We want a robot vacuum cleaner with a charging dock, to sell under our own name in our online shop. The buyers live in flats with hard floors and a few low rugs, and most have a cat or a dog. They press one button, it cleans, and it finds its own way back to the dock. Plan on 300,000 a year. It must pass under furniture with 90 mm of room, the body can be at most 350 mm across, and robot and dock together should stay under 2.5 kg. We'll advertise 850 Pa of suction at full power and two hours on a charge on hard floor. It needs room for a quarter litre of dirt. It should cross 10 mm door strips, stay off the stairs and not mark the furniture. Later we'll sell a water tank with a mop, 0.3 kg of water at most, that goes in where the dirt container sits, so leave provision for it.

The adapter is already chosen: 19 V, 0.6 A, with a 5.5 x 2.1 mm barrel plug. It has to work in the dock and straight in the robot. The dock mustn't tip when the robot arrives, and nothing on it may be live while the robot is out. IEC 60335-2-2 applies.

It all goes out in one parcel with the battery inside, so it has to be dead until the buyer switches it on, and survive an 80 cm drop in its carton. Most returns in this trade are about hair: whatever catches it should come out by hand or with one ordinary screwdriver. The maker moulds and assembles small household appliances. Their tools open in a straight line with plain side slides, nothing cleverer, and assembly is by hand with screwdrivers and small presses.

# The design

I start with energy, because the battery is the heaviest thing I can't shape. The fan motor is rated at 12 W, and with wheels, brushes and electronics I allow 18 W on average over hard floor. Two hours need 36 Wh. Four 18650 cells of 2.6 Ah give 14.4 V x 2.6 Ah = 37.4 Wh. Three would last 28.1 / 18 = 1.6 hours, so it is four, in a block of 37 x 68 x 37 mm.

**Hair, and what picks up the dirt**

A bristle roller under the belly cleans rugs best, and 350 mm of body has room for one. It also winds up hair along its whole length, which is the complaint I am told to avoid. I use a plain suction slot, about 75 x 12 mm, with a rubber lip behind it 0.8 mm off the floor. Two side brushes feed it. They stand 182 mm apart and reach 82 mm, so they sweep a track 346 mm wide. The price is weak cleaning on rugs. That stays open: if a test on low rugs leaves pet hair behind, the slot needs a roller that comes out by hand.

Each brush motor turns at 6400 rpm. Three stages of 42:12 make 43:1, so the brush does 149 rpm. One screw holds each hub, and a square takes the torque.

Hair winds up on the caster's swivel too. A clip on its stem would be reached only with the bumper off, so a forked keeper of acetal holds the stem by its neck. Each arm, 10 mm long, 2 mm wide and 1.5 mm thick, gives way by 0.35 mm at 2600 x 1.5 x 2³ x 0.35 / (4 x 10³) = 2.7 N. Over the neck's slope that makes about 8 N for both, so the caster pulls out by hand and snaps back in.

**Weight on the front caster**

Two driven wheels sit on the middle line, 234 mm apart, and one caster runs ahead. There is no rear support, so the weight must lean forward. The battery goes between caster and dirt bin, the bin in the middle between the wheels, and the fan behind. I estimate 2.05 kg for the robot and 2.9 N on the caster, which is 2.9 x 114.5 = 332 N mm about the axle.

A bin that pulls out at the back is the obvious alternative. But then the full water tank, about 0.47 kg, sits some 86 mm further back and costs 400 N mm, while the fan moved forward returns only about 170. Less than 1 N would be left on the caster. So the bin lifts out upward, under a hinged lid.

The dirt chamber is about 64 x 139 x 36 mm inside, or 0.32 litre. A mesh and a pleated filter follow it, and a rubber flap shuts the inlet. For the tank, the bin's well has two drip spouts through the floor, and the chassis has two slots for a mop plate.

**A fan in 55 mm of height**

Between floor and deck I have 55.5 mm. The impeller is 48 mm across and turns at 15,000 rpm, so its rim runs at 37.7 m/s. Then 1.2 x 37.7² = 1700 Pa, and I need half of that after slip and leaks. One scroll with enough outlet would open to about 17 mm and stand about 70 mm high, too much even in a 90 mm robot. Two opposite scrolls, each opening from 1.6 to 8.6 mm, make 54.6 mm. Crossed bars keep a finger out of the fan when the bin is away.

**Wheels that stay down**

A motor of 4800 rpm and three 48:12 stages (64:1) turn a 64 mm wheel at 75 rpm, or 0.25 m/s. The rated 0.15 N m gives 4.7 N of push a wheel, against about 4.1 N to press the bumper fully in. The last acetal mesh carries 0.15 / 0.0144 = 10.4 N, and at the 0.4 N m peak 28 N. Over 4 mm of face at module 0.6 that is about 39 MPa at the tooth's root; acetal yields at about 65, so short peaks pass, and wear is to be tested. The axle runs in two sintered bushes.

The gear case is itself the suspension arm. It swings about the motor's axis, 54 mm ahead of the wheel, and drops 24 degrees, or 22 mm. Its spring pulls with 9.6 N at 23.5 mm, which is 4.2 N at the wheel. Driving adds 0.15 / 0.054 = 2.8 N and the arm's weight about 0.5 N. That makes 7.5 N, under the 8.6 N each wheel carries, so the body doesn't rise at the rated pull. At the motors' peak it can, and could wedge itself under furniture, so a lower current limit has to be worked out. A switch reports a dropped wheel only in the last 3 degrees, well past a door strip.

**Edges, knocks and the way home**

Two drop sensors look down 22 mm ahead of the caster's roller. At 0.25 m/s the robot has 0.09 s to stop. Two more stand ahead of the wheels. None looks backward, so the robot may reverse only over floor it has just crossed.

Ten infrared pairs behind a dark window slow it before an obstacle. The bumper gives 4 mm on two springs and can swing about a fin at its nose; two optical switches are meant to tell the struck side. At full speed the robot carries 0.064 J and the springs take only 0.013 J, so a soft rub strip, 3 mm proud, meets walls and furniture legs first.

The dock has a forked foot with the caster between its prongs, 3.5 mm clear on each side. Two sprung contacts press on plates under the robot with about 0.65 N each. With rubber feet only under the tower, that push would tip a dock of 150 g, so the fork's tips stand on toes of their own, beyond the contacts. The dock's board switches the 19 V on only while it finds the robot.

**Making 300,000 of them**

At this volume every plastic piece that I don't buy in gets its own mould. Shells, chassis and cases are ABS, gears acetal, windows polycarbonate that passes infrared, impeller and fan casing glass-filled nylon, which stands the motor's heat. Tyres are moulded onto their wheels. Seals are die-cut, charging plates and contacts stamped, axles headed from wire.

Straight-opening tools set the main split. The lower halves of the wheel housings belong to the chassis, the upper halves are separate, and each pivot's seat is shared between them. So the chassis needs no slide, and the arms drop in from above. Top shell and bumper use plain slides for their windows. Motors, battery, switches, sensors, latch, bushes, plain pins and screws are bought.

The wheel, brush and fan units are built on the bench and lowered into the chassis. Then come the caster and its keeper, the main board and its leads. Sockets open sideways because the deck leaves only 8.9 mm above the board. Leads to the rear run between the bin's well and the wheel housings, and those of battery, key board and bumper have a loop, so they can be plugged in with the part held clear. Shell, bumper, battery and brushes close the job. It takes 79 screws with the dock, which is a lot of hand work. The impeller's shroud and the mesh are welded, beyond screwdrivers and presses, so I must ask the maker for a welder or buy them in.

**Checking against the brief**

- Height: met, 81 mm of 90. Body: met, 311 x 310 mm over the rub strip, of 350.
- Mass: met on my estimate, 2.2 kg of 2.5 with the dock.
- Dirt: the room is met, 0.32 litre. But the inlet's lower edge is only 14 mm above the bin's floor, so how far it fills before the flap is hindered is to be tested. Lying level, a quarter litre is 28 mm deep and covers the inlet. Only 8 mm stay free above it, so the inlet probably has to move up and become flatter and wider. Water tank: provision made; tank and mop to be tested.
- Suction: to be tested, and it falls as the battery empties. If it is too low, the fan needs a faster motor.
- Two hours: 2.1 hours at 18 W, to be tested. With every motor at its working load the draw is 1.4 A and it lasts 1.9 hours. The fan must then run slower on hard floor, or the cells hold more.
- Door strips: missed for narrow ones of 10 mm; wide ones, square or rounded, are to be tested. A square 10 mm edge asks 8.6 N x 23 mm = 0.2 N m a wheel, within the peak, but also a grip of 1.06. It will need a run-up or a rounded strip. The belly stands at 9.5 mm, the nozzle at 5.5 and the brush hubs at 3, so a narrow strip can also catch or scrape on these once the caster has passed it. These three need slopes that lift the body onto the strip (the nozzle has only a short, steep one), or more height; which, and what it costs in pick-up, has to be worked out. From a standstill, even at a grip of 0.8, a square edge would take wheels 91 mm across, which don't fit under 90 mm. With a run-up at that grip, my wheels lack 2 x 8.6 x (23 - 0.8 x 22) / 32 = 2.9 N at first and nothing after 4.4 mm along their arc. That is under 7 mJ, and the knock against the edge leaves (22 / 32)² x 64 = 30 mJ. If the test fails all the same, I ask the buyer: are rounded strips enough?
- Start by one touch key, pet hair on low rugs, stairs, furniture marks and homing: to be tested.
- Adapter: met, a matching socket on robot and dock, and charging takes 16.8 V x 0.5 A = 8.4 W of its 11.4 W.
- Dock: it doesn't tip under the contacts' push, since the toes stand outside it; a bump against the tower is to be tested. Contacts dead while the robot is out: met in the circuit, its faults to be tested. IEC 60335-2-2: to be tested.
- Dead in the parcel: met for the drives, which a rocker switch cuts from the battery. The charger stays connected, and it isn't shown that the controller's regulators lie behind the switch; they must.
- Carton drop: to be tested. At 100 g the battery pushes on its hatch with 196 N, and the 2 mm plate between two screws sees about 108 MPa at its finger grooves, more than twice what ABS bears. Alone it stands about 35 g, so the carton's insert, which isn't in the model yet, must support the hatch. It must hold up the caster as well, which at 100 g pulls on its keeper with 8 N, about all that the keeper bears.
- Hair: met for brushes, caster, bin and filter. Missed for the drive axles, which come out only with the shell off. Each drive must become a cassette that unscrews and unplugs from below, at the price of a new split between chassis and housing.

One more point is open: the lid's latch lies behind the axle. A push of 332 / 74.5 = 4.5 N there rocks the robot onto its tail, and the latch needs about 5 N. It must open at a lighter push, or move forward.

The model that follows still has the old drives and underside. I won't release it for tooling until the drives come out from below and the way over door strips is settled.

design.py (build123d, millimetres) builds the pieces and their assembly, and ends with product, the parts list, where each made piece names the folder of its shop programs. Its other words: bodies: what moves as one, the first standing still; joins: how the copies of a body hold; joints: a tree, each at 0 in the pose drawn; after: joints that move first; stops: copies that meet at the end of a range; couples: gears, screws, belts and cables; followers: pushed along until they touch; rolls: how it runs on the floor; springs: their two ends; cables: drawn only; order: each copy with the way it comes from, and how far; show: about six seconds of the product at work; along: threaded on before the wire is fixed; bends: pressed aside as the other moves; limbs: a latch, tab or flap that bends as part of its piece; yearly: how many are made in a year; spec: the ratings, loads, sizes and flows of such a product; drives: what moves each axis; tools: tool points with their payload. Part 1 of 4:

FILE: design.py
"""Round robot vacuum cleaner on its charging dock. The nose points to -x, its left side is -y."""
import functools
import math

from build123d import *


# Moulding
WALL, THIN, RIB = 2.5, 2, 1.5  # shells, housings, ribs
DRAFT, RIB_DRAFT = 1, 0.6
PILOT, CLEAR, BOSS = 2.3, 3.3, 6  # for ST2.9 thread-forming screws
SMALL_PILOT, SMALL_CLEAR, SMALL_BOSS = 1.7, 2.5, 4.6  # for ST2.2 thread-forming screws
PC_PILOT = 1.9  # for the same screws in polycarbonate, which cracks round a tight one
PIN, PIN_TIGHT, PIN_FREE, PIN_L, LONG_PIN_L, PIN_KNURL = 2, 1.97, 2.15, 14, 20, 2.2  # steel pins, with their gripping and running holes
GRIP, GLUE = 0.04, 0.1  # interference under a knurl; play on each side of a glued part

# Body
BODY_R, INNER_R, BOWL_R, FLANGE_R, RIM_R = 150, 144, 133, 149.5, 143
BELLY, SEAM, SHOULDER, DECK, LEDGE, TOP, CREST = 9.5, 22, 65, 70, 72.5, 76, 77.5
FLOOR, CEILING = BELLY + WALL, DECK - WALL
CREASE = 0.3  # step between wall and shoulder
FLANGE_LOW, FLANGE_TOP, RIM_TOP = 16.3, 18.5, 33
SHELL_END, STUB_END, STUB_LOW, SKIRT_LOW = 7, -14, 34.5, 61
TOWERS, TOWER_TOP = [(-112, 61), (50, 97), (104, 72)], 48  # shell screws, each side
REAR_WINDOW_HALF, REAR_WINDOW_TOP, SILL = 86, 41.5, 25
RECEIVER_ANGLE, RECEIVER_R, RECEIVER_Z = 20, 139, 30
PANEL_ANGLE, PANEL_W, PANEL_H, PANEL_FLANGE, PANEL_FACE, PANEL_BACK = 60, 29, 26, -3.55, -5, -6.8
ROCKER_AT, JACK_AT = (-6, -0.5), (6.5, 4)
VENT_X, VENT_Y, VENT_W = (74, 102), range(31, 60, 7), 3.5
DRIP, DRIP_D, DRIP_BORE, MOP_SLOT = (40, 45), 7, 4, (53, 112, 12, 3)  # for the water tank and the mop plate, each side

# Ring, key strip and lid
LID_R, LID_EDGE, RING_R, RING_BORE = 123.7, -85.7, 131, 117
STRIP_FRONT, STRIP_BACK = -104, -86.5
KEY_X, KEY_W, KEY_L, LAMP_Y, LAMP_PITCH, LAMP_D = -95.2, 11, 23, 18.5, 3, 1.6
KEY_BOARD_W, KEY_BOARD_L, KEY_BOARD_T, KEY_SCREW_Y = 12.6, 62, 1, 27
TOUCH_Y, TOUCH_PAD = 7, (10, 4, 4)
STRIP_SCREW, RING_SCREW_R, RING_SCREW_ANGLES, RING_SCREW_SEAT = (-90, 11.5), 126.6, (45, 113), CEILING + 0.5
STRIP_FRONT_SCREW = (-100.5, 35)  # ahead of each hinge pin, where the brake would lever the strip off the deck
HOOP_PLAY = 0.4  # the strip's screws place the ring, and those round its hoop leave it room to shrink
SEGMENT_PEG, PEG = (-116, 28), 2.5
HINGE_X, HINGE_Y, HINGE_Z, HINGE_W = -98, 50, 69.5, 7
NECK_R, NECK_T, NECK_ANGLE, LID_OPEN, LID_PUSH = 14, 5, -74, 62, 2
HINGE_EYE, HINGE_EYE_W, BRAKE_T, BRAKE_SEAT = 6, 14, 2, 0.2
FOOT_X, FOOT_Y, FOOT_Z = -76, 7, 69
LATCH_X, LATCH_BODY, LATCH_LOW, STRIKE_LOW, LATCH_STROKE = 68, (13, 12), 58, 62, 1.4
DIMPLE_X, DIMPLE_Y, DIMPLE_PITCH, LID_LIP_X = 74.5, 2.2, 4.5, (-40, 30)

# Bumper, about its own centre
BUMP_TRAVEL, BUMPER_R, BUMPER_LOW, BUMPER_SHOULDER, HEIGHT, BUMPER_END = 4, 153, 16, 68, 81, 4
WINDOW_LOW, WINDOW_TOP, WINDOW_END, WINDOW_T, MULLION_Y = 38, 57, -14, 1.4, (57, 120)
RUB_Z, RUB_H, RUB_T, RUB_END, RUB_PEG_Y = 28, 10, 3, -22, (-120, -65, 0, 65, 120)
RUB_SLOT, RUB_TONGUE, BUMPER_BEAD = (-25, 146), (100.2, 4), 0.6
POST_R, POST_ANGLES, CARRIER_ANGLES = 147.3, (112.5, 157.5, 202.5, 247.5), (142.5, 217.5)
SHELF_LOW, SHELF_TOP, CARRIER_R = 57, 59, 139
EYE, EYE_Z, EYE_ANGLES = (7, 10.2, 5.8), 44.5, range(105, 256, 15)  # infrared pairs
TAB_X, TAB_Y, TAB_T, TAB_TOP, TAB_PLAY = (-29, -14), 139, 2.4, 34, 1.1
FIN_X, FIN_T = (-148, -138), 2  # the bumper swings about this fin at its nose
RETURN_SPRING_D, RETURN_SPRING_WIRE, RETURN_SPRING_L, RETURN_SPRING_Z = 7, 0.5, 18, 28.2
BEAM_SCREW, BEAM_Z, FLAG_L, FLAG_TOP = (-37.6, TAB_Y), 31, 6, 37  # optical bumper switch, above the rub strip's tongue, and the flag that cuts its beam
BEAM_SLOT_X, BEAM_SLOT_W, BEAM_KEY_H = TAB_X[0] - 2, 5, 1.5  # a key in the end of the switch's slot, under its beam, keeps it in line with the flag

# Dust bin
BIN_X, BIN_Y, BIN_LOW, BIN_RIM, BIN_WALL, BIN_TAPER, BIN_PLAY = (-38.2, 56.2), 73, 16, 69, 1.8, 3, 0.7
GUIDE_Y, GUIDE_TOP, GUIDE_PLAY = 55, 55, 0.15
INLET_W, INLET_H, INLET_Z = 42, 14, 39
FLAP_W, FLAP_Y, FLAP_ROOT, FLAP_T, FLAP_OPEN = 48, (-9, 14), 9, 0.5, 60  # about the middle of the inlet
FILTER_W, FILTER_H, FILTER_T, FILTER_RIM = 90, 26, 10, 4
PARTITION_X, MESH_Z, MESH_FRAME_T, MESH_T = 30, 54, 3, 0.3
BIN_HINGE_X, BIN_HINGE_Y, BIN_HINGE_Z, COVER_OPEN = 59.5, 58, 66.8, 101
HANDLE_X, HANDLE_Z, HANDLE_R, HANDLE_W, HANDLE_T = 22, 67.2, 49.5, 11, 6.6
CATCH_W, CATCH_T, CATCH_LOW, CATCH_Z, CATCH_BARB, CATCH_LIP, CATCH_OPEN, BIN_LIFT = 20, 1.35, 52, 56.5, 1.05, 6.5, 4.5, 60
COVER_BEAD, COVER_NOTCH = 0.7, 28
GASKET_T, GASKET_GAP, GASKET_W, SEAL_T, SEAL_GAP = 2, 1.4, 3, 1.5, 1

# Drive wheels
WHEEL_R, WHEEL_W, WHEEL_Y, RIM_OUT, TREAD_R, BLOCKS = 32, 16, 109, 27, 29.5, 18
PINION_TEETH, SHIFT, BACKLASH = 12, 0.3, 0.06
DRIVE_MODULE, DRIVE_TEETH, DRIVE_FACE, DRIVE_GEAR_L = 0.6, 48, 3.6, 8.4
DRIVE_PITCH = DRIVE_MODULE * (PINION_TEETH + DRIVE_TEETH) / 2
ARM_L, ARM_DROP = 3 * DRIVE_PITCH, 24
DRIVE_LEVELS, CASE_FLOOR, CASE_DEPTH, CASE_COVER, CASE_R, CASE_NOSE_R = (2.6, 6.8, 11.2), 1.8, 16.8, 2.5, 17.5, 14.6
CASE_SCREWS = [(-9.8, 0), (ARM_L + 12.5, 15), (ARM_L + 12.5, -15)]
MOTOR_Y, MOTOR_D, MOTOR_L, MOTOR_HOLES = 88, 24.4, 31, 17  # 370-size can
SLEEVE_R, TRUNNION_R, BUSH_D, BUSH_L, PIN_SEAT, GEAR_PIN_L = 14.2, 4, 8, 4, 1, 18
AXLE_D, AXLE_L, AXLE_COLLAR, AXLE_FLATS, AXLE_SQUARE, AXLE_END, WHEEL_FACE = 4.97, 36, (6, 4.1, 5.1), 3.5, (24, 32), 2.85, 14.5
LUG, LUG_R, SPRING_Y, SPRING_PEG_X, SPRING_D, SPRING_WIRE, SPRING_PEG = (-2, 23.5), 3.5, 100, 12, 7, 0.8, 4.4
HOOD_X, HOOD_Y, HOOD_TOP = (-72, -40, 37), (85.4, 112, 129.5), 67
HOOD_SCREWS = [(-25, 80), (25, 80), (14, 134.8)]
SPRING_SLOT, SPRING_LEDGE = (-60.5, 17.5), (7, 51.9)
DROP_SWITCH, DROP_SWITCH_Y, BUTTON_X, BUTTON, BUTTON_OUT, BUTTON_STROKE, BUTTON_PUSH = (12.8, 5.8, 6.5), 91, 4, (1.2, 2.9), 2, 1.5, 1.2

# Side brushes
BRUSH_X, BRUSH_Y, BRUSH_R, BRUSH_ANGLE = -88, 91, 82, -63
HUB_R, HUB_ARM, HUB_LOW, HUB_TOP, HUB_SOCKET, TUFT_ROOT, TUFT_W = 12, 27, 3, 9, 5.8, 14, 3.6
BRUSH_MODULE, BRUSH_TEETH, BRUSH_FACE, BRUSH_GEAR_L = 0.5, 42, 2.6, 6.2
BRUSH_PITCH = BRUSH_MODULE * (PINION_TEETH + BRUSH_TEETH) / 2
BRUSH_L = 3 * BRUSH_PITCH
BRUSH_LEVELS, BOX_FLOOR, BOX_DEPTH, BOX_R, BOX_NOSE_R, BOX_SEAT = (2.2, 5.3, 8.6), 1.6, 12.2, 13.2, 12, 19
BOX_TOP = BOX_SEAT + BOX_DEPTH + BOX_FLOOR
BOX_EARS, BOX_POST, BRUSH_MOTOR_HOLES, SHAFT_D, SHAFT_FLATS = (20, 16), 19, 16, 7, 4.8

# Fan and suction duct
FAN_X, FAN_Z, IMPELLER_R, EYE_R, BLADES = 99, 39.7, 24, 10, 7
VOLUTE_R, VOLUTE_SHIFT, VOLUTE_TONGUE, VOLUTE_MOUTH, VOLUTE_WALL, VOLUTE_DEPTH = 25.6, 7, 60, 19, 1.7, 17
IMPELLER_Z, BLADE_H, DISC_T, BLADE_GROOVE = 5, 6.5, 1.4, 0.4
FAN_SCREWS = [(way * x, way * y) for x, y in ((27.3, -20.3), (35.7, 18.5)) for way in (-1, 1)]
FAN_PORTS, FAN_PORT_D = [(-9.5, 0), (9.5, 0)], 5
FAN_MOTOR_D, FAN_MOTOR_L, FAN_MOTOR_HOLES, FAN_SHAFT = 27.7, 38, 16, 2.3  # 385-size can
FAN_FOOT, FAN_SEAT, FAN_RING_X, FAN_RING_T = (107, 24), 22, 124, 3
DUCT_FRONT, DUCT_HALF, DUCT_TOP, NOZZLE_SCREW = -58, 41, 51, (-48.5, 45.5)
SLOT_X, SLOT_HALF, NOZZLE_X, NOZZLE_HALF, NOZZLE_LOW = (-56, -41), 39, (-59.6, -30), 52, 5.5
LIP_X, LIP_T, LIP_HALF, LIP_Z = -35.5, 1.5, 46, (0.8, 8)

# Battery, caster, charging pads, drop sensors, main board
BAY_X, BAY_HALF, BAY_ROOF, BATTERY = -81.5, 34.6, 50, (37, 68, 37)
HATCH, HATCH_SCREW_Y, BAY_WINDOW, BATTERY_PAD_Y = (43, 94), 42, (30, 46), 29
CASTER_X, CASTER_R, CASTER_TOP, SOCKET_TOP, STEM_D, TRAIL, ROLLER_R, ROLLER_W = -119, 13.5, 23, 35, 4, 4.5, 7, 9.4
KEEPER_SCREW, KEEPER_T = (CASTER_X, -13), 1.5  # the fork that holds the caster's stem
PAD_X, PAD_Y, PAD, PAD_T, PAD_TAB = -113.5, 28, (15, 18), 0.4, (5, 4)
POD, NOSE_POD_R, NOSE_POD_ANGLE, SIDE_POD = (7, 12, 10), 139.7, 168, (-47.6, 117.3)
BOARD_Z, BOARD_T, BOARD_SCREWS = 57, 1.6, [(-96, 28), (-67, 28)]
BOARD_EDGE = [(-49.5, 76), (-106, 76), (-106, 55), (-119, 52), (-128, 36)]
BOARD_SLOT = (-98.5, -77.5, 9)

# Dock, about the docked robot's centre
DOCK_R, DOCK_HALF_ANGLE, DOCK_CORNER, DOCK_BASE, DOCK_TOP, DOCK_SKIRT = (164, 204.5), 24.8, 12.5, 6.5, 76, 2
DOCK_LEAN = 2
DOCK_LAMP = (-176, 33)
DOCK_WINDOW_HALF, DOCK_WINDOW_TOP, DOCK_JACK_Z = 48, 62, 17
FORK_TIP, FORK_ROOT, FORK_HALF, FORK_SLOT = -100, -139, 46, 17
DOCK_POST, DOCK_BOARD_X, DOCK_BOARD_HALF, DOCK_BOARD_Z = (-182, 41), (-194, -171), 47, 52
CONTACT_SCREW_X, CONTACT_W, CONTACT_T, CONTACT_BEND, CONTACT_PRESS = -174, 8, 0.8, 3, 0.3
DOCK_FEET, DOCK_SOCKET, DOCK_LEADS = [(-174, 62), (-194, 14)], (-176, 24), (-176, 15)
DOCK_LOW, FOOT_D, FOOT_H, SOLE_T, SOLE_PEGS = 0.5, 10, 3, 1.2, [(-186, 58), (-155, 8), (-150, 39), (-126, 39), (-106, 35)]
TOE_AT, TOE_D = SOLE_PEGS[-1], 6  # the fork stands on these when the robot presses its contacts
BEAM_AT, SLIT_X, SLIT, BLADE_X, BLADE_HALF = (-190, 4), -181, (1.2, 4), -171, 4.3  # homing beams, each side

SIDES = (-1, 1)  # left, right
FAR = 230


# Sketches and features
def lean(height, angle=DRAFT):
    return abs(height) * math.tan(math.radians(angle))


def polar(r, angle):
    return r * math.cos(math.radians(angle)), r * math.sin(math.radians(angle))


def both(*points):
    """The points and their mirror images across the robot's middle."""
    return [(x, side * y) for x, y in points for side in SIDES]


def sketch(*path):
    """A closed outline: (x, y) is a corner, (x, y, r) a rounded one, ((x, y), (x, y)) an arc through the first point to the second."""
    is_arc = lambda p: isinstance(p[0], tuple)
    ends = [p[1] if is_arc(p) else p[:2] for p in path]
    edges = [Edge.make_three_point_arc(a, p[0], b) if is_arc(p) else Edge.make_line(a, b) for a, b, p in zip(ends[-1:] + ends, ends, path)]
    face = Face(Wire(edges))
    for x, y, r in (p for p in path if len(p) == 3 and p[2] > 0):
        face = face.fillet_2d(r, [face.vertices().sort_by_distance((x, y, 0))[0]])
    return face if face.normal_at().Z > 0 else Face(Wire([e.reversed() for e in face.outer_wire().order_edges()[::-1]]))


def rect(x0, x1, y0, y1, r=0, grow=0):
    (x0, x1), (y0, y1), r = sorted((x0, x1)), sorted((y0, y1)), r and r + grow
    return sketch((x0 - grow, y0 - grow, r), (x1 + grow, y0 - grow, r), (x1 + grow, y1 + grow, r), (x0 - grow, y1 + grow, r))


def oblong(x, y, length, width, r=0, grow=0):
    return rect(x - length / 2, x + length / 2, y - width / 2, y + width / 2, r, grow)


def disc(x, y, d):
    return Face(Wire.make_circle(d / 2, Plane((x, y, 0))))


def turned(face, angle):
    return face.rotate(Axis.Z, angle)


def prism(face, z0, z1, draft=DRAFT, on=Plane.XY):
    """The sketch, lying at z0, drawn out to z1 and narrowing on its way."""
    if z1 < z0:
        upright = prism(face, -z0, -z1, draft)
        return upright.mirror(Plane.XY).moved(on.location)
    solid = Solid.extrude(face, (0, 0, z1 - z0))
    if draft:
        solid = solid.draft([f for f in solid.faces() if abs(f.normal_at().Z) < 0.5], Plane.XY, draft)
    return solid.moved(on.location * Pos(0, 0, z0))


def pad(faces, z0, z1, draft=DRAFT, on=Plane.XY, mode=Mode.ADD):
    add([prism(face, z0, z1, draft, on) for face in (faces if isinstance(faces, list) else [faces])], mode=mode)


def pocket(faces, z0, z1, draft=DRAFT, on=Plane.XY):
    pad(faces, z0, z1, draft, on, Mode.SUBTRACT)


def cone(x, y, d, root, tip, draft=RIB_DRAFT):
    """A round post that is d across at its tip."""
    base = Plane((x, y, root), x_dir=(1, 0, 0), z_dir=(0, 0, tip - root))
    if not draft:
        return Solid.make_cylinder(d / 2, abs(tip - root), base)
    return Solid.make_cone(d / 2 + lean(tip - root, draft), d / 2, abs(tip - root), base)


def bosses(points, d, root, tip, draft=RIB_DRAFT, on=Plane.XY):
    add([cone(x, y, d, root, tip, draft).moved(on.location) for x, y in points])


def holes(points, d, mouth, end, draft=0, on=Plane.XY):
    add([cone(x, y, d, mouth, end, draft).moved(on.location) for x, y in points], mode=Mode.SUBTRACT)


def pilots(points, d, mouth, end):
    """Deep, drafted holes for thread-forming screws, d across where the thread bites."""
    holes(points, d - 2 * lean(abs(end - mouth) - d, RIB_DRAFT), mouth, end, RIB_DRAFT)


def bush_seat(x, mouth, end):
    """A seat with a lead-in; the bush is shut in between its floor and the axle's collar or gear."""
    holes([(x, 0)], BUSH_D - 2 * GRIP, mouth, end)
    holes([(x, 0)], BUSH_D - 2 * GRIP, mouth, mouth + math.copysign(1.2, end - mouth), 10)


def round_body(*profile, start=0, sweep=360):
    """The (radius, z) profile revolved about z."""
    return Solid.revolve(sketch(*profile).moved(Plane.XZ.location), sweep, Axis.Z).rotate(Axis.Z, start)


def slab(x0, x1, z0, z1, draft=RIB_DRAFT, half=FAR):
    """All that lies between x0 and x1, with draft."""
    return prism(rect(x0, x1, -half, half), z0, z1, draft)


def across(side, y=0):
    """A plane whose x is the robot's x, and whose z points out to that side; its y is up on the left and down on the right."""
    return Plane((0, side * y, 0), x_dir=(1, 0, 0), z_dir=(0, side, 0))


SIDE_VIEW = across(-1)  # sketch (x, z); depth is -y


def cross_hole(x, z, d, y0, y1):
    return cone(x, z, d, -y0, -y1, 0).moved(SIDE_VIEW.location)


def bin_face(end, z, out=0):
    """The leaning outside of the bin's front (-1) or rear (1) wall at height z: sketch y is up, depth points out."""
    x = BIN_X[end > 0] - end * lean(BIN_RIM - z, BIN_TAPER)
    normal = Vector(end * math.cos(math.radians(BIN_TAPER)), 0, -math.sin(math.radians(BIN_TAPER)))
    return Plane((x, 0, z), x_dir=(0, end, 0), z_dir=normal).offset(out)


def bin_plan(z, grow=0):
    return rect(*BIN_X, -BIN_Y, BIN_Y, 6, grow - lean(BIN_RIM - z, BIN_TAPER))


def hood_plan(side, grow=0):
    (x0, x1, x2), (y0, y1, y2), r = HOOD_X, HOOD_Y, 4 + grow
    corners = [(x0 - grow, y0 - grow, r), (x2 + grow, y0 - grow, r), (x2 + grow, y2 + grow, r), (x1 - grow, y2 + grow, r), (x1 - grow, y1 + grow, 1 - grow), (x0 - grow, y1 + grow, r)]
    return sketch(*[(x, side * y, r) for x, y, r in corners])


def pod_plan(grow=0):
    return oblong(0, 0, *POD[:2], grow=grow)


def pivot_seats(side):
    return [cross_hole(-ARM_L, WHEEL_R, 2 * r + 0.3, side * (y - 3), side * (y + 3)) for r, y in ((SLEEVE_R, HOOD_Y[0] + 1), (TRUNNION_R, HOOD_Y[1] - 1))]


NOSE_PODS = {side: Rot(0, 0, side * NOSE_POD_ANGLE) * Pos(NOSE_POD_R, 0, FLANGE_TOP) for side in SIDES}  # 22 ahead of the caster's roller
SIDE_PODS = {side: Pos(SIDE_POD[0], side * SIDE_POD[1], FLOOR) * Rot(0, 0, 90) for side in SIDES}


BOX_SCREWS = both(*[(BRUSH_X + way * BOX_EARS[1], BRUSH_Y - BRUSH_L + BOX_EARS[0]) for way in SIDES])
STRIP_SCREWS = both(*[(STRIP_SCREW[0], HINGE_Y + way * STRIP_SCREW[1]) for way in SIDES], STRIP_FRONT_SCREW)
HOOP_SCREWS = both(*[polar(RING_SCREW_R, angle) for angle in RING_SCREW_ANGLES])
RING_SCREWS = STRIP_SCREWS + HOOP_SCREWS
BOARD_POST = (BRUSH_X, BRUSH_Y - BRUSH_L + BOX_POST)
PANEL = Plane((*polar(BODY_R + 0.2, PANEL_ANGLE), SILL + PANEL_H / 2), x_dir=(*polar(1, PANEL_ANGLE + 90), 0), z_dir=(*polar(1, PANEL_ANGLE), 0))
FAN = Plane((FAN_X, 0, FAN_Z), x_dir=(0, -1, 0), z_dir=(-1, 0, 0))


# Chassis
def rear_bowl(inset, top):
    return round_body((0, BELLY + inset), (BOWL_R + 1 - 0.4 * inset, BELLY + inset), ((144 - 0.56 * inset, 13 + 0.84 * inset), (BODY_R + 0.3 - 1.15 * inset, SEAM)), (BODY_R + 0.3 - 1.15 * inset, top), (0, top), start=180)


@functools.cache
def make_chassis():
    """Black tray that carries every module."""
    bay = lambda grow: oblong(BAY_X, 0, BATTERY[0] + 1.4, 2 * BAY_HALF + 0.8, 2, grow)
    spring_end, cradle, guide = TAB_X[1] + RETURN_SPRING_L, RETURN_SPRING_D / 2 + 0.3, TAB_T / 2 + TAB_PLAY
    with BuildPart() as part:
        # Bowl: round at the rear, stepped in front for the bumper's retainer
        add(rear_bowl(0, SEAM + 1) & slab(SHELL_END, FAR, 0, SEAM, 0))
        nose = round_body((0, BELLY), (BOWL_R + WALL, BELLY, 3), (BOWL_R + WALL + 0.1, FLANGE_LOW), (FLANGE_R, FLANGE_LOW), (FLANGE_R, FLANGE_TOP), (0, FLANGE_TOP))
        add(nose & slab(-FAR, SHELL_END, 0, SEAM, 0))
        add(round_body((RIM_R, 0), (FAR, 0), (FAR, SEAM), (RIM_R, SEAM)) & slab(-FAR, -46, 0, SEAM, 0), mode=Mode.SUBTRACT)
        add(round_body((0, FLOOR), (BOWL_R, FLOOR), (BOWL_R + 0.2, SEAM + 1), (0, SEAM + 1)), mode=Mode.SUBTRACT)
        add(rear_bowl(WALL, SEAM + 1) & slab(SHELL_END + WALL, FAR, SEAM + 1, 0), mode=Mode.SUBTRACT)
        add(round_body((RIM_R - 2.2, FLANGE_TOP), (RIM_R - 0.2, FLANGE_TOP), (RIM_R - 0.4, RIM_TOP), (RIM_R - 2, RIM_TOP)) & slab(-FAR, -50, FLANGE_TOP, RIM_TOP))
        # Ribs, lugs that centre the top shell, seats of the rear receivers and the switch panel
        ribs = [prism(turned(rect(r0, 149, -RIB / 2, RIB / 2), side * angle), FLOOR - 1, 18, RIB_DRAFT) for r0, angle in ((108, 11), (110, 28), (104, 48), (122, 72)) for side in SIDES]
        lugs = [prism(turned(rect(141, 147.8, -1, 1), side * angle), FLOOR - 1, SEAM + 4, RIB_DRAFT) for angle in (44, 79) for side in SIDES]
        seats = [prism(turned(oblong(RECEIVER_R, 0, *EYE[:2], grow=1.6), side * RECEIVER_ANGLE), FLOOR - 1, RECEIVER_Z + 2, RIB_DRAFT) for side in SIDES]
        backs = [prism(turned(rect(131, BODY_R + 0.3 + PANEL_BACK, way * 14.2, way * 16.4), PANEL_ANGLE), FLOOR - 1, TOWER_TOP - 1, RIB_DRAFT) for way in SIDES]
        add([feature & rear_bowl(1, TOWER_TOP) for feature in ribs + lugs + seats + backs])
        for side in SIDES:
            pocket(turned(oblong(RECEIVER_R, 0, *EYE[:2], grow=GLUE), side * RECEIVER_ANGLE), RECEIVER_Z + 2, RECEIVER_Z, 0)
            pocket(turned(oblong(RECEIVER_R, 0, *EYE[:2], grow=-0.5), side * RECEIVER_ANGLE), RECEIVER_Z, FLOOR + 3)
        # Lower halves of the wheel housings
        pad([hood_plan(side, 0.25) for side in SIDES], FLOOR - 1, WHEEL_R, RIB_DRAFT)
        bosses(both(*HOOD_SCREWS), BOSS, FLOOR - 1, WHEEL_R)
        pad([oblong(x, side * (y + math.copysign(4, HOOD_Y[1] - y)), RIB + 0.3, 4.4) for x, y in HOOD_SCREWS for side in SIDES], FLOOR - 1, WHEEL_R, RIB_DRAFT)
        # Battery bay, caster bay, screw towers
        pad(oblong(BAY_X, 0, *HATCH, 4, 1.5), FLOOR - 1, FLOOR + THIN, 0)
        pad(bay(THIN), FLOOR, BAY_ROOF + THIN, RIB_DRAFT)
        bosses(both((BAY_X, HATCH_SCREW_Y)), SMALL_BOSS + 0.6, FLOOR, FLOOR + 6)
        bosses(both(*BOARD_SCREWS), SMALL_BOSS + 0.4, BAY_ROOF + 1, BOARD_Z)
        bosses([(CASTER_X, 0)], 2 * (CASTER_R + 0.7 + THIN), FLOOR - 0.2, CASTER_TOP + THIN)
        pad(rect(CASTER_X + CASTER_R - 0.5, BAY_X - BATTERY[0] / 2 - 1.5, -9, 9), FLOOR - 1, CASTER_TOP + THIN, RIB_DRAFT)
        bosses([(CASTER_X, 0)], STEM_D + 4.5, CASTER_TOP + 1, SOCKET_TOP)
        bosses([KEEPER_SCREW], SMALL_BOSS + 0.4, CASTER_TOP + 1, SOCKET_TOP)
        pad(oblong(CASTER_X, KEEPER_SCREW[1] + 5.6, 3.4, RIB), CASTER_TOP + 1, SOCKET_TOP + 1.2, RIB_DRAFT)  # keeps the keeper in line while the caster is out
        bosses(both(*TOWERS), 9.4, FLOOR - 1, TOWER_TOP)
        # Seats of the brush drives, the fan and the drop sensors
        bosses(BOX_SCREWS, BOSS, FLOOR - 1, BOX_SEAT)
        bosses(both(FAN_FOOT), BOSS + 0.6, FLOOR - 1, FAN_SEAT)
        pad(rect(FAN_RING_X + 3, FAN_RING_X + 5, -20, 20), FLOOR - 1, FAN_Z - 4, RIB_DRAFT)
        holes([(0, 0)], FAN_MOTOR_D + 2 * FAN_RING_T - 0.6, FAN_X - FAN_RING_X, FAN_X - FAN_RING_X - 8, on=FAN)
        for pod in [*NOSE_PODS.values(), *SIDE_PODS.values()]:
            pad(pod_plan(1.4), FLANGE_LOW - FLANGE_TOP, 3, 0, Plane(pod))
        # Cradles of the bumper springs, whose lips hold them in until the tabs take over; seats and keys of the bumper switches; cheeks of the nose fin
        pad([rect(TAB_X[1] - 2.2, spring_end + 1.8, side * (TAB_Y - cradle - RIB), side * (TAB_Y + cradle + RIB)) for side in SIDES], FLANGE_TOP - 1, WHEEL_R, RIB_DRAFT)
        pocket([rect(TAB_X[1] - 0.5, spring_end + 0.03, side * (TAB_Y - cradle), side * (TAB_Y + cradle)) for side in SIDES], WHEEL_R, FLANGE_TOP, RIB_DRAFT)
        pocket([oblong(TAB_X[1], side * TAB_Y, 6, 2 * guide + 0.3) for side in SIDES], WHEEL_R, FLANGE_TOP, RIB_DRAFT)
        pad(rect(FIN_X[0], FIN_X[1], -7, 7, 2), FLANGE_LOW, FLANGE_TOP, 0)
        pad([rect(-7.5, spring_end + 1, side * (TAB_Y - 0.8), side * (TAB_Y + 0.8)) for side in SIDES], FLANGE_TOP - 1, RETURN_SPRING_Z - RETURN_SPRING_D / 2 - 0.1, RIB_DRAFT)
        bosses(both(BEAM_SCREW), SMALL_BOSS, FLANGE_TOP - 1, BEAM_Z)
        pad([rect(TAB_X[0] - 5, TAB_X[0] - 3.5, side * (TAB_Y - 3.5), side * (TAB_Y + 3.5)) for side in SIDES], FLANGE_TOP - 1, BEAM_Z, RIB_DRAFT)
        pad([oblong(BEAM_SLOT_X + RIB / 2, side * TAB_Y, RIB, BEAM_SLOT_W) for side in SIDES], FLANGE_TOP - 1, BEAM_Z + BEAM_KEY_H, RIB_DRAFT)
        # Openings
        pocket([hood_plan(side, -THIN) for side in SIDES], WHEEL_R, BELLY - 1, RIB_DRAFT)
        add(pivot_seats(-1) + pivot_seats(1), mode=Mode.SUBTRACT)
        pocket(oblong(BAY_X, 0, *HATCH, 4, 0.2), BELLY, BELLY + THIN, 0)
        pocket(bay(0), BELLY + 1, BAY_ROOF, RIB_DRAFT)
        pocket(oblong(BAY_X, 0, *BAY_WINDOW, 3), BAY_ROOF - 1, BAY_ROOF + 3, 0)  # for the pack's lead, and a finger to plug it in
        holes([(CASTER_X, 0)], 2 * (CASTER_R + 0.7), BELLY, CASTER_TOP, RIB_DRAFT)
        holes([(CASTER_X, 0)], STEM_D + 0.2, CASTER_TOP - 1, SOCKET_TOP)
        holes(both(*TOWERS), 6.2, BELLY, TOWER_TOP - THIN, RIB_DRAFT)
        holes(both(*TOWERS, NOZZLE_SCREW), CLEAR, BELLY, TOWER_TOP)
        holes(both((BRUSH_X, BRUSH_Y)), SHAFT_D + 3.8, BELLY, FLOOR)
        for pod in [*NOSE_PODS.values(), *SIDE_PODS.values()]:
            pocket(pod_plan(GLUE), 3, 0, 0, Plane(pod))
            pocket(pod_plan(-1), -WALL, 0, 0, Plane(pod))
        for pod in NOSE_PODS.values():  # the rim makes way
            pocket(oblong(2, 0, POD[0] + 2, POD[1], grow=0.5), RIM_TOP - FLANGE_TOP, 3, DRAFT, Plane(pod))
        holes(both(DRIP), DRIP_D + 0.6, BELLY, FLOOR)
        windows = [rect(*SLOT_X, -SLOT_HALF, SLOT_HALF, 2), *[oblong(x, y, *MOP_SLOT[2:], 1) for x, y in both(MOP_SLOT[:2])]]
        windows += [rect(*VENT_X, side * y - VENT_W / 2, side * y + VENT_W / 2, 1.5) for y in VENT_Y for side in SIDES]
        windows += [oblong(PAD_X, side * PAD_Y + way * (PAD[1] - PAD_T) / 2, PAD_TAB[0] + 0.3, 3 * PAD_T) for side in SIDES for way in SIDES]
        pocket(windows, BELLY, FLOOR, 0)
        guides = [rect(TAB_X[0], TAB_X[1] + BUMP_TRAVEL, side * TAB_Y - guide, side * TAB_Y + guide) for side in SIDES]
        pocket([*guides, rect(FIN_X[0] - 1, FIN_X[1] + 0.5, -FIN_T / 2 - 0.2, FIN_T / 2 + 0.2)], FLANGE_LOW, FLANGE_TOP, 0)
        # Pilot holes
        pilots(both(*HOOD_SCREWS), PILOT, WHEEL_R, WHEEL_R - 10)
        holes(both(*HOOD_SCREWS), 3, BELLY, WHEEL_R - 12, RIB_DRAFT)
        holes(BOX_SCREWS, PILOT, BOX_SEAT, FLOOR - 1)
        holes(both(FAN_FOOT), PILOT, FAN_SEAT, FLOOR)
        holes(both((BAY_X, HATCH_SCREW_Y)), SMALL_PILOT, BELLY + 1, FLOOR + 6)
        holes(both(*BOARD_SCREWS), SMALL_PILOT, BOARD_Z, BAY_ROOF + 1.2)
        pilots([KEEPER_SCREW], SMALL_PILOT, SOCKET_TOP, CASTER_TOP + THIN)
        holes(both(BEAM_SCREW), SMALL_PILOT, BEAM_Z, BEAM_Z - 6.5)
        holes(both(BEAM_SCREW), 2, FLANGE_LOW, BEAM_Z - 8, RIB_DRAFT)
    return part.part


def make_battery_hatch():
    with BuildPart() as part:
        pad(oblong(0, 0, *HATCH, 4), 0, THIN, 0)
        holes(both((0, HATCH_SCREW_Y)), SMALL_CLEAR, 0, THIN)
        pocket([oblong(0, y, 16, 1.5) for y in (-4, 0, 4)], 0, 0.4, 0)  # finger grip
    return part.part


def make_battery_pad():
    with BuildPart() as part:
        pad(oblong(0, 0, 28, 10, 2), 0, 2, 0)
    return part.part


def make_battery():
    """Four 18650 cells, two by two, with their protection board, in a shrink sleeve."""
    with BuildPart() as part:
        pad(rect(-BATTERY[0] / 2, BATTERY[0] / 2, 0, BATTERY[2], 9.2), -BATTERY[1] / 2, BATTERY[1] / 2, 0, SIDE_VIEW)
    return part.part


PAD_H = WALL + 2 * PAD_T
PAD_BLANK_H = PAD_H + PAD_TAB[1] - 4 * PAD_T + 0.75 * math.pi * PAD_T  # a tab before it is folded


def make_charging_pad(folded=True):
    """Its two tabs go up through the floor, and are folded down on it."""
    half, t, tip = PAD[1] / 2, PAD_T, PAD[1] / 2 - PAD_TAB[1]
    tab = [(half, PAD_H, 2 * t), (tip, PAD_H), (tip, PAD_H - t), (half - t, PAD_H - t, t)] if folded else [(half, PAD_BLANK_H), (half - t, PAD_BLANK_H)]
    side = [(half, 0, 2 * t), *tab, (half - t, t, t)]
    channel = sketch(*side, *[(-p[0], *p[1:]) for p in side[::-1]])
    with BuildPart() as part:
        pad(channel, -PAD_TAB[0] / 2, PAD_TAB[0] / 2, 0, Plane.YZ)
        pad(oblong(0, 0, PAD[0], PAD[1] - 3, 1), 0, PAD_T, 0)
    return part.part


def make_drop_sensor():
    with BuildPart() as part:
        pad(pod_plan(), 0, POD[2], 0)
        pad(pod_plan(-1.2), 0, -2, 0)
    return part.part


def make_eye():
    """An infrared unit that looks along +x."""
    with BuildPart() as part:
        pad(oblong(0, 0, *EYE[:2]), 0, EYE[2], 0)
        bosses([(y, 3.9) for y in (-2.4, 2.4)], 3, 0, EYE[0] / 2 + 1, 0, Plane.YZ)
    return part.part


# Top shell, ring and lid
def shell_r(z, inset=0):
    return BODY_R + lean(SHOULDER - z, RIB_DRAFT) - inset


def panel_plug(grow, draft):
    """The switch panel's outline."""
    x, half = polar(BODY_R - 0.5, PANEL_ANGLE)[0], PANEL_W / 2 * math.sin(math.radians(PANEL_ANGLE))
    return prism(rect(x - half, x + half, SILL, SILL + PANEL_H, 1.5, grow + lean(FAR - 128, draft)), -FAR, -100, draft, SIDE_VIEW)


def wall_openings():
    """Rear window and switch panel."""
    window = rect(-REAR_WINDOW_HALF, REAR_WINDOW_HALF, SILL, REAR_WINDOW_TOP, 0.5, lean(FAR - 120, RIB_DRAFT))
    return [prism(window, FAR, 110, RIB_DRAFT, Plane.YZ), panel_plug(0.15, RIB_DRAFT) - cone(0, 0, 2 * BODY_R - 12, 0, HEIGHT, 0)]


def well_room():
    return prism(bin_plan(DECK, BIN_PLAY), DECK, BIN_LOW, BIN_TAPER)


@functools.cache
def make_top_shell():
    foot, inside = shell_r(SEAM), BODY_R - WALL
    rear = round_body((0, SEAM), (foot, SEAM), (BODY_R, SHOULDER), (BODY_R - CREASE, SHOULDER), ((146.7, 73.3), (139.2, CREST)), (137.4, CREST, 0.8), (135.2, LEDGE), (135.2, LEDGE - 1), (0, LEDGE - 1), start=180)
    rear_room = round_body((0, SEAM - 1), (shell_r(SEAM - 1, WALL), SEAM - 1), (inside, SHOULDER), ((144.9, 71.8), (139.3, CREST - WALL)), (137.1, DECK - 0.5), (136.9, SHOULDER), (0, SHOULDER), start=180)
    catch_pocket = lambda grow: rect(BIN_X[0] - CATCH_LIP - 1, BIN_X[0] + 3, -24, 24, 2, grow)
    hinge_pockets = lambda grow: [rect(BIN_X[1] - 3, BIN_HINGE_X + 6.5, side * (BIN_HINGE_Y - 8.5), side * (BIN_HINGE_Y + 8.5), 2, grow) for side in SIDES]
    with BuildPart() as part:
        # The front half is set back under the bumper; the rear half has the full shoulder
        add(round_body((0, STUB_LOW), (INNER_R + 0.4, STUB_LOW), (INNER_R, LEDGE, 4.5), (RING_R + 0.85, LEDGE), (RING_R + 0.75, DECK), (0, DECK)))
        add((rear & slab(SHELL_END, FAR, SEAM, HEIGHT)) - cone(0, 0, 2 * (RING_R + 2), DECK - 1, HEIGHT, 0))
        add(round_body((0, SEAM - 1), (INNER_R - WALL + 0.55, SEAM - 1), (INNER_R - WALL, LEDGE - WALL, 2), (RING_R + 3.3, LEDGE - WALL), (RING_R + 3.2, CEILING), (0, CEILING)), mode=Mode.SUBTRACT)
        add(rear_room & slab(SHELL_END + WALL, FAR, SEAM - 1, HEIGHT), mode=Mode.SUBTRACT)
        add([*wall_openings(), slab(-FAR, STUB_END, SEAM - 1, SKIRT_LOW)], mode=Mode.SUBTRACT)
        # Ribs and bosses under the deck
        ribs = [rect(60, x1, y - RIB / 2, y + RIB / 2) for x1, y in ((120, -46), (120, 46), (104, -72), (104, 72))]
        ribs += [rect(x - RIB / 2, x + RIB / 2, -half, half) for x, half in ((104, 72), (119, 46))]
        pad(ribs, CEILING + 1, CEILING - 5, RIB_DRAFT)
        pad(rect(FAN_RING_X + 3, FAN_RING_X + 5, -11, 11), CEILING + 1, FAN_Z + 12, RIB_DRAFT)
        holes([(0, 0)], FAN_MOTOR_D + 2 * FAN_RING_T - 0.6, FAN_X - FAN_RING_X, FAN_X - FAN_RING_X - 8, on=FAN)
        bosses(both(*TOWERS), BOSS, CEILING + 1, TOWER_TOP)
        bosses(both((KEY_X, KEY_SCREW_Y)), SMALL_BOSS, CEILING + 1, DECK - 6.5)
        pad([oblong(HINGE_X, side * HINGE_Y, 6, LONG_PIN_L + 4, 1) for side in SIDES], CEILING + 1, CEILING - 1, 0)
        # Bin well, with pockets for the bin's hinges and catch
        pad(bin_plan(CEILING + 1, BIN_PLAY + THIN), CEILING + 1, BIN_LOW - WALL, BIN_TAPER)
        pad(hinge_pockets(THIN), CEILING + 1, BIN_HINGE_Z - 6)
        pad(catch_pocket(THIN), CEILING + 1, DUCT_TOP + 0.5)
        add(well_room(), mode=Mode.SUBTRACT)
        # Four ribs with ramps lead the bin in, and keep it midway between its gaskets
        for end in SIDES:
            beyond = lambda z, gap: (bin_face(end, z).origin.X + end * gap, z)
            guide = prism(sketch(beyond(BIN_LOW - 1, GUIDE_PLAY), beyond(GUIDE_TOP, GUIDE_PLAY), beyond(GUIDE_TOP + 7, 1.2), beyond(BIN_LOW - 1, 1.2)), -FAR, FAR, 0, SIDE_VIEW)
            add([guide & prism(oblong(0, y, FAR, 3.4), BIN_LOW - 2, DECK, RIB_DRAFT) for y in (-GUIDE_Y, GUIDE_Y)])
        # Spouts that lead the water tank's drip through the chassis to the mop
        bosses(both(DRIP), DRIP_D, BIN_LOW - 1, BELLY)
        holes(both(DRIP), DRIP_BORE, BIN_LOW, BELLY, DRAFT)
        pocket(hinge_pockets(0), DECK, BIN_HINGE_Z - 4)
        pocket(catch_pocket(0), DECK, DUCT_TOP)
        pocket(rect(-55, BIN_X[0] + 4, -DUCT_HALF - 1.5, DUCT_HALF + 1.5), BIN_LOW - 3, DUCT_TOP + 0.5)
        pocket(rect(BIN_X[1] - 4, 70, -FILTER_W / 2 - 6.5, FILTER_W / 2 + 6.5), BIN_LOW - 3, FAN_Z + 19)
        # Openings in the deck
        for y in (-HINGE_Y, HINGE_Y):
            pocket(sketch((-85, y - 11.5, 2), (-58, y - 11.5, 11), (-58, y + 11.5, 11), (-85, y + 11.5, 2)), DECK, CEILING - 2, 0)
            pocket(rect(HINGE_X - 3.6, -80, y - HINGE_W / 2 - 0.3, y + HINGE_W / 2 + 0.3), DECK, CEILING - 2, 0)
            pocket(oblong(HINGE_X, y, HINGE_EYE + 1.2, HINGE_EYE_W + 0.6), DECK, CEILING - 2, 0)
            pocket(oblong(HINGE_X, y, PIN + 0.1, LONG_PIN_L + 0.6), DECK, HINGE_Z - PIN / 2 - 0.05, 0)
        pocket([oblong(LATCH_X, 0, *LATCH_BODY, grow=0.05), oblong(-54, -4, 9, 2.4), oblong(KEY_X, 0, 9, 14, 1)], DECK, CEILING, 0)
        holes(both(SEGMENT_PEG), PEG + 0.1, DECK, CEILING)
        for screws, play in ((STRIP_SCREWS, 0), (HOOP_SCREWS, HOOP_PLAY)):
            holes(screws, SMALL_CLEAR + play, DECK, CEILING)
            holes(screws, SMALL_BOSS + play, CEILING, RING_SCREW_SEAT)
        holes(both((KEY_X, KEY_SCREW_Y)), SMALL_PILOT, DECK, DECK - 6.5)
        pilots(both(*TOWERS), PILOT, TOWER_TOP, CEILING - 1)
    return part.part


def crown(inset, inner=0):
    """The ring's outer form, from that inner radius."""
    return round_body((inner, DECK), (RING_R - inset, DECK), (RING_R - inset - 0.1, TOP - inset, 4.5 - inset), (inner and inner + 0.1, TOP - inset))


def make_trim_ring():
    """Dark ring round the lid, in one piece with the key strip. Its inner ledge stops the push that works the latch."""
    under, seat = TOP - THIN, TOP - WALL - LID_PUSH
    with BuildPart() as part:
        add(crown(0, LID_R + 0.5))
        add(round_body((RING_BORE, DECK), (LID_R + 1, DECK), (LID_R + 1, seat), (RING_BORE + 0.3, seat)))
        add(crown(0) & slab(STRIP_FRONT - 1, STRIP_BACK, DECK, TOP + 1))
        add(slab(-FAR, STRIP_FRONT + 0.1, TOP + 1, DECK - 1), mode=Mode.SUBTRACT)
        add(round_body((126.1, DECK), (129, DECK), (128.6, 73.2, 1.2), (126.3, 73.2)) & slab(STRIP_BACK, FAR, DECK, TOP), mode=Mode.SUBTRACT)
        add(crown(THIN) & slab(STRIP_FRONT + 1.8, STRIP_BACK - 1.8, DECK, TOP), mode=Mode.SUBTRACT)
        # Seats of the hinge brakes, ribs that keep the hinge pins down, and screw bosses
        pad([oblong(HINGE_X, y, HINGE_EYE, HINGE_EYE_W, 1) for y in (-HINGE_Y, HINGE_Y)], under + 0.5, under - BRAKE_SEAT)
        pad([oblong(HINGE_X, y + way * (HINGE_EYE_W / 2 + 1.7), 5, 2) for y in (-HINGE_Y, HINGE_Y) for way in SIDES], under + 0.5, HINGE_Z + PIN / 2 + 0.1)
        bosses(STRIP_SCREWS, SMALL_BOSS, under + 0.5, DECK)
        pad([turned(rect(125, 130, -SMALL_BOSS / 2, SMALL_BOSS / 2), side * angle) for angle in RING_SCREW_ANGLES for side in SIDES], 73.5, DECK)
        holes(RING_SCREWS, PC_PILOT, DECK, TOP - 1)
        # Touch key and lamp holes
        pocket(oblong(KEY_X, 0, KEY_W, KEY_L, 3.5), TOP, TOP - 0.4, 30)
        holes(both(*[(KEY_X + k * LAMP_PITCH, LAMP_Y) for k in (-1, 0, 1)]), LAMP_D + GLUE, TOP, under)
    return part.part


def make_front_segment():
    with BuildPart() as part:
        add(crown(0) & slab(-FAR, STRIP_FRONT - 0.2, DECK, TOP + 1))
        add(crown(THIN) & slab(-FAR, STRIP_FRONT - 0.2 - THIN, DECK, TOP), mode=Mode.SUBTRACT)
        bosses(both(SEGMENT_PEG), PEG, TOP - 1, CEILING, 0)
    return part.part


def make_light_guide():
    with BuildPart() as part:
        pad(oblong(0, 0, 3 * LAMP_PITCH, 3, 0.5), -1.4, 0, 0)
        bosses([(k * LAMP_PITCH, 0) for k in (-1, 0, 1)], LAMP_D, 0, THIN, 0)
    return part.part


def make_key_board():
    with BuildPart() as part:
        pad(oblong(0, 0, KEY_BOARD_W, KEY_BOARD_L), 0, KEY_BOARD_T, 0)
        holes(both((0, KEY_SCREW_Y)), SMALL_CLEAR, 0, KEY_BOARD_T)
    return part.part


def make_touch_pad():
    """Conductive foam that leads the key's electrode up to the strip."""
    with BuildPart() as part:
        pad(oblong(0, 0, *TOUCH_PAD[:2], 1), 0, TOUCH_PAD[2], 0)
    return part.part


def make_hinge_brake():
    """Rubber that presses on a hinge arm's eye, so that the lid stays where it is left."""
    with BuildPart() as part:
        pad(oblong(0, 0, HINGE_EYE, HINGE_EYE_W, 1), 0, BRAKE_T, 0)
    return part.part


def make_lid():
    under, widest, strike_x = TOP - WALL, TOP - 0.7, LATCH_X - 1
    feet = both((FOOT_X, HINGE_Y - FOOT_Y), (FOOT_X, HINGE_Y + FOOT_Y))
    with BuildPart() as part:
        add(round_body((0, under), (LID_R - 1.1, under), (LID_R, widest), ((LID_R - 0.25, TOP - 0.2), (LID_R - 0.8, TOP)), (0, TOP)))
        pocket(sketch((-FAR, under - 1), (LID_EDGE + 1.7, under - 1), (LID_EDGE, widest), (LID_EDGE + 0.1, TOP + 1), (-FAR, TOP + 1)), -FAR, FAR, 0, SIDE_VIEW)
        bosses(feet, SMALL_BOSS, under + 0.5, FOOT_Z)
        holes(feet, SMALL_PILOT, FOOT_Z, under + 0.7)
        # A low lip along each side, and six dimples where a finger pushes
        add(round_body((LID_R - 3.2, under), (LID_R - 2.9, under - 0.8), (LID_R - 1.5, under - 0.8), (LID_R - 1.1, under)) & slab(*LID_LIP_X, under, under - 1, 60))
        holes(both(*[(DIMPLE_X + k * DIMPLE_PITCH, DIMPLE_Y) for k in (-1, 0, 1)]), 1, TOP, TOP - 0.3, 30)
        # Strike for the push latch, with a rib across its root and a lead-in under its barb
        pad(oblong(strike_x - 1.4, 0, RIB, 16), under, under - 0.7, 10)
        pad(rect(strike_x - 2.8, strike_x, -2.6, 2.6), under + 0.5, STRIKE_LOW)
        pad(sketch((strike_x - 1, STRIKE_LOW), (strike_x - 0.1, STRIKE_LOW), (strike_x + 0.9, STRIKE_LOW + 1.8), (strike_x + 0.9, STRIKE_LOW + 2.4), (strike_x - 1, STRIKE_LOW + 2.4)), -2.2, 2.2, 0, SIDE_VIEW)
    return part.part


def make_hinge_arm():
    """Goose neck about its pin; x is the robot's x and y is up."""
    outer, half, top = NECK_R + NECK_T, NECK_T / 2, TOP - WALL - HINGE_Z - 0.05
    at = lambda r, y: (math.sqrt(r * r - y * y), y)
    leg = lambda along, aside: tuple(Vector(along, aside).rotate(Axis.Z, NECK_ANGLE))[:2]
    neck = sketch(leg(0, half), leg(0, -half), leg(*at(outer, -half)), (polar(outer, -30), at(outer, top)), at(NECK_R, top), (polar(NECK_R, -30), leg(*at(NECK_R, half))))
    foot_x, foot_top = FOOT_X - HINGE_X, FOOT_Z - HINGE_Z
    gusset = sketch((outer - 2, foot_top - 1), (foot_x + 3.5, foot_top - 1), (foot_x + 3.5, foot_top + 0.5), (outer - 2, top - 0.5))
    with BuildPart() as part:
        for way in SIDES:
            pad([neck, gusset], 0, way * HINGE_W / 2, RIB_DRAFT)
            pad(disc(0, 0, HINGE_EYE), 0, way * HINGE_EYE_W / 2, RIB_DRAFT)
            pad(rect(outer - 1.5, foot_x + 4, foot_top - 2.1, foot_top + 0.05), 0, way * (FOOT_Y + 3), RIB_DRAFT)
        # Screw slots open toward the ends of the foot
        pocket([rect(foot_x - 1.2, foot_x + 1.2, way * (FOOT_Y - 1.2), way * (FOOT_Y + 5), 1.1) for way in SIDES], -foot_top - 1, 3.2 - foot_top, 0, SIDE_VIEW)
        holes([(0, 0), (NECK_R + half + 0.4, 0.7), leg(NECK_R + half, -0.1)], PIN_FREE, -HINGE_EYE_W, HINGE_EYE_W)  # for the pin; the others core out the knees
    return part.part

def make_latch_housing():
    with BuildPart() as part:
        pad(oblong(0, 0, 18, 28, 3), DECK, DECK + 1.2, 0)
        pad(oblong(0, 0, *LATCH_BODY), DECK, LATCH_LOW, 0)
        for way in SIDES:  # barbs under the deck
            pad(sketch((way * 5.5, CEILING - 0.05), (way * 6.55, CEILING - 0.05), (way * 5.5, CEILING - 4)), -2, 2, 0, Plane.YZ)
        pocket(rect(-5, 4 + LATCH_STROKE, -4, 4), DECK + 2, LATCH_LOW + 1.5, 0)
    return part.part


def make_latch_jaw():
    with BuildPart() as part:
        pad(sketch((-5, LATCH_LOW + 1.55), (4, LATCH_LOW + 1.55), (4, DECK + 1.2), (1.5, DECK + 1.2), (-0.9, STRIKE_LOW + 4.2), (-0.9, STRIKE_LOW + 2.5), (0.4, STRIKE_LOW + 2.5), (0.4, STRIKE_LOW), (-5, STRIKE_LOW)), -3.9, 3.9, 0, SIDE_VIEW)
    return part.part


def make_rear_window():
    low = SILL + 0.05
    band = lambda a, b, top: round_body((shell_r(low, b), low), (shell_r(low, a), low), (shell_r(top, a), top), (shell_r(top, b), top), start=-60, sweep=120)
    with BuildPart() as part:
        add(band(0, WALL + 0.5, SHOULDER) & prism(sketch((0.4 - REAR_WINDOW_HALF, low), (REAR_WINDOW_HALF - 0.4, low), (REAR_WINDOW_HALF - 0.6, REAR_WINDOW_TOP - 0.05, 1.5), (0.6 - REAR_WINDOW_HALF, REAR_WINDOW_TOP - 0.05, 1.5)), 100, FAR, 0, Plane.YZ))
        add(band(WALL + 0.05, WALL + 1.2, REAR_WINDOW_TOP + 3) & prism(rect(100, FAR, -REAR_WINDOW_HALF - 4, REAR_WINDOW_HALF + 4), SEAM - 1, SHOULDER))  # flange
    return part.part


def make_switch_panel():
    """x runs round the body, y is up, z points out."""
    w, h, flange = PANEL_W / 2, PANEL_H / 2, PANEL_FLANGE
    with BuildPart() as part:
        pad(rect(-w - 3.5, w + 2, -h - 1.5, h + 2.5, 1), PANEL_BACK, flange)
        add(panel_plug(0, 0).moved(PANEL.location.inverse()) & prism(oblong(0, 0, FAR, FAR), flange, 0, 0))
        add(cone(0, BODY_R + 0.3, 2 * BODY_R + 0.4, -FAR, FAR, 0).moved(Plane((0, 0, 0), x_dir=(1, 0, 0), z_dir=(0, 1, 0)).location), mode=Mode.INTERSECT)
        pocket(rect(-w + 2.7, w - 2.7, -h + 1.4, h - 1.4, 1), 0, PANEL_FACE)
        pocket(oblong(*ROCKER_AT, 8.6, 13.2), PANEL_FACE, PANEL_BACK, 0)  # cut-out of a KCD11 rocker
        holes([JACK_AT], 8.2, PANEL_FACE, PANEL_BACK)
    return part.part


def make_rocker():
    with BuildPart() as part:
        pad(oblong(0, 0, 10.5, 15, 0.6), 0, 1.5, 0)
        pad(oblong(0, 0, 8.5, 13.1), 0, -10, 0)
        pad(sketch((-5.3, 1), (5.3, 1), (5.3, 2), (0, 2.4), (-5.3, 4.2)), -3.5, 3.5, 0, Plane.YZ)
        for way in SIDES:
            pad(sketch((way * 6, -1.85), (way * 7.1, -1.85), (way * 6, -6)), -2, 2, 0, Plane.YZ)
        pad([oblong(0, y, 3.6, 0.6) for y in (-2.5, 2.5)], -10, -15, 0)
    return part.part


def make_jack():
    """Panel socket for a 5.5 x 2.1 barrel plug."""
    with BuildPart() as part:
        add(round_body((0, -13), (3.25, -13), (3.25, -8), (4, -8), (4, 0), (5, 0), (5, 1), (4.6, 2), (2.8, 2), (2.8, -7.5), (1.05, -7.5), (1.05, 0.5), (0, 0.5)))
    return part.part


def make_jack_nut():
    with BuildPart() as part:
        pad(sketch(*[polar(6.5 / math.cos(math.pi / 6), 60 * k + 30) for k in range(6)]), 0, 4, 0)
        holes([(0, 0)], 8, 0, 4)
    return part.part


# Bumper
def bumper_r(z, inset=0):
    return BUMPER_R + lean(BUMPER_SHOULDER - z, RIB_DRAFT) - inset


def bumper_band(low, top, outside, inside, flare=0):
    """A band of the bumper's wall, between two depths under its face; its edges flare outward."""
    return round_body((bumper_r(low, inside), low), (bumper_r(low, outside), low - flare), (bumper_r(top, outside), top + flare), (bumper_r(top, inside), top))


BUMPER_WALL = 2.4


@functools.cache
def make_bumper():
    lip, inside = LEDGE + 0.3, BUMPER_R - BUMPER_WALL
    hem = [(bumper_r(BUMPER_LOW, -BUMPER_BEAD), BUMPER_LOW), (bumper_r(BUMPER_LOW + 2.5, -BUMPER_BEAD), BUMPER_LOW + 2.5), (bumper_r(BUMPER_LOW + 3.5), BUMPER_LOW + 3.5)]
    outside = [*hem, (BUMPER_R, BUMPER_SHOULDER), (BUMPER_R - CREASE, BUMPER_SHOULDER), ((150.3, 76.1), (143.8, HEIGHT)), (142, HEIGHT, 0.7), (141, 77.6), (132.5, 75.2, 1), (132.2, lip)]
    bead = round_body((inside + 1.2, BUMPER_LOW + 2.5), hem[1], (BUMPER_R + BUMPER_BEAD, BUMPER_SHOULDER), ((150.9, 76.5), (143.8, HEIGHT)), (142, HEIGHT), (140, 78.6), (133.5, 75.2), (134, 74.4), (142.5, 76.5), (143.7, 79), ((149.4, 75.2), (inside + 1, BUMPER_SHOULDER)))
    hollow = [(134.4, lip), (134.6, 73.4), (142.9, 75.6), (143.9, 78.1), ((148.5, 74.6), (inside, BUMPER_SHOULDER)), (bumper_r(BUMPER_LOW, BUMPER_WALL), BUMPER_LOW)]
    end_wall = round_body((134, lip + 0.1), (140.5, lip + 0.1), ((147.5, 69.5), (inside + 0.5, 63)), (inside + 1, BUMPER_SHOULDER), (149, 75.5), (143.5, 79), (142, 76.5), (134, 74.2))
    posts = [polar(POST_R, angle) for angle in POST_ANGLES + CARRIER_ANGLES]
    with BuildPart() as part:
        add(round_body(*outside, *hollow))
        add(end_wall & slab(BUMPER_END - 2.4, FAR, BUMPER_LOW, HEIGHT))
        add(bead & slab(BUMPER_END - 3.2, FAR, BUMPER_LOW, HEIGHT + 1))
        add(slab(-FAR, BUMPER_END, BUMPER_LOW, HEIGHT + 1), mode=Mode.INTERSECT)
        # Bosses for the sensor carrier and the retainer
        within = round_body((0, BUMPER_LOW), (inside + 1, BUMPER_LOW), (inside + 1, BUMPER_SHOULDER), ((149.3, 75.2), (143.9, 79.3)), (0, 79.3))
        webs = [prism(turned(rect(POST_R + 1, inside + 2, -1.9, 1.9), angle), HEIGHT, SHELF_TOP, RIB_DRAFT) for angle in POST_ANGLES + CARRIER_ANGLES]
        add([feature & within for feature in webs + [cone(x, y, SMALL_BOSS, HEIGHT, SHELF_TOP) for x, y in posts]])
        pilots(posts, SMALL_PILOT, SHELF_TOP, 73.5)
        # Recess of the window, the lights behind it, and holes for the rub strip
        add(bumper_band(WINDOW_LOW, WINDOW_TOP, -1, WINDOW_T, 0.4) & slab(-FAR, WINDOW_END, 0, HEIGHT, 0), mode=Mode.SUBTRACT)
        spans = [(-MULLION_Y[0] + 2, MULLION_Y[0] - 2)] + [(side * a, side * b) for a, b in ((MULLION_Y[0] + 2, MULLION_Y[1] - 2), (MULLION_Y[1] + 2, FAR)) for side in SIDES]
        add([bumper_band(WINDOW_LOW + 3.5, WINDOW_TOP - 3.5, 0.5, 3, 0.45) & prism(rect(-FAR, WINDOW_END - 8, *span), 0, HEIGHT, 0) for span in spans], mode=Mode.SUBTRACT)
        holes([(y, RUB_Z) for y in RUB_PEG_Y], 3, -FAR, -60, on=Plane.YZ)
        pocket([rect(side * (RUB_SLOT[1] - 0.25), side * FAR, RUB_Z - 1.75, RUB_Z + 1.75) for side in SIDES], RUB_SLOT[0] - 28, RUB_SLOT[0], RIB_DRAFT, Plane.YZ)
    return part.part


def make_front_window():
    with BuildPart() as part:
        add(bumper_band(WINDOW_LOW + 0.1, WINDOW_TOP - 0.1, 0, WINDOW_T - 0.05) & slab(-FAR, WINDOW_END - 0.1, WINDOW_LOW, HEIGHT))
    return part.part
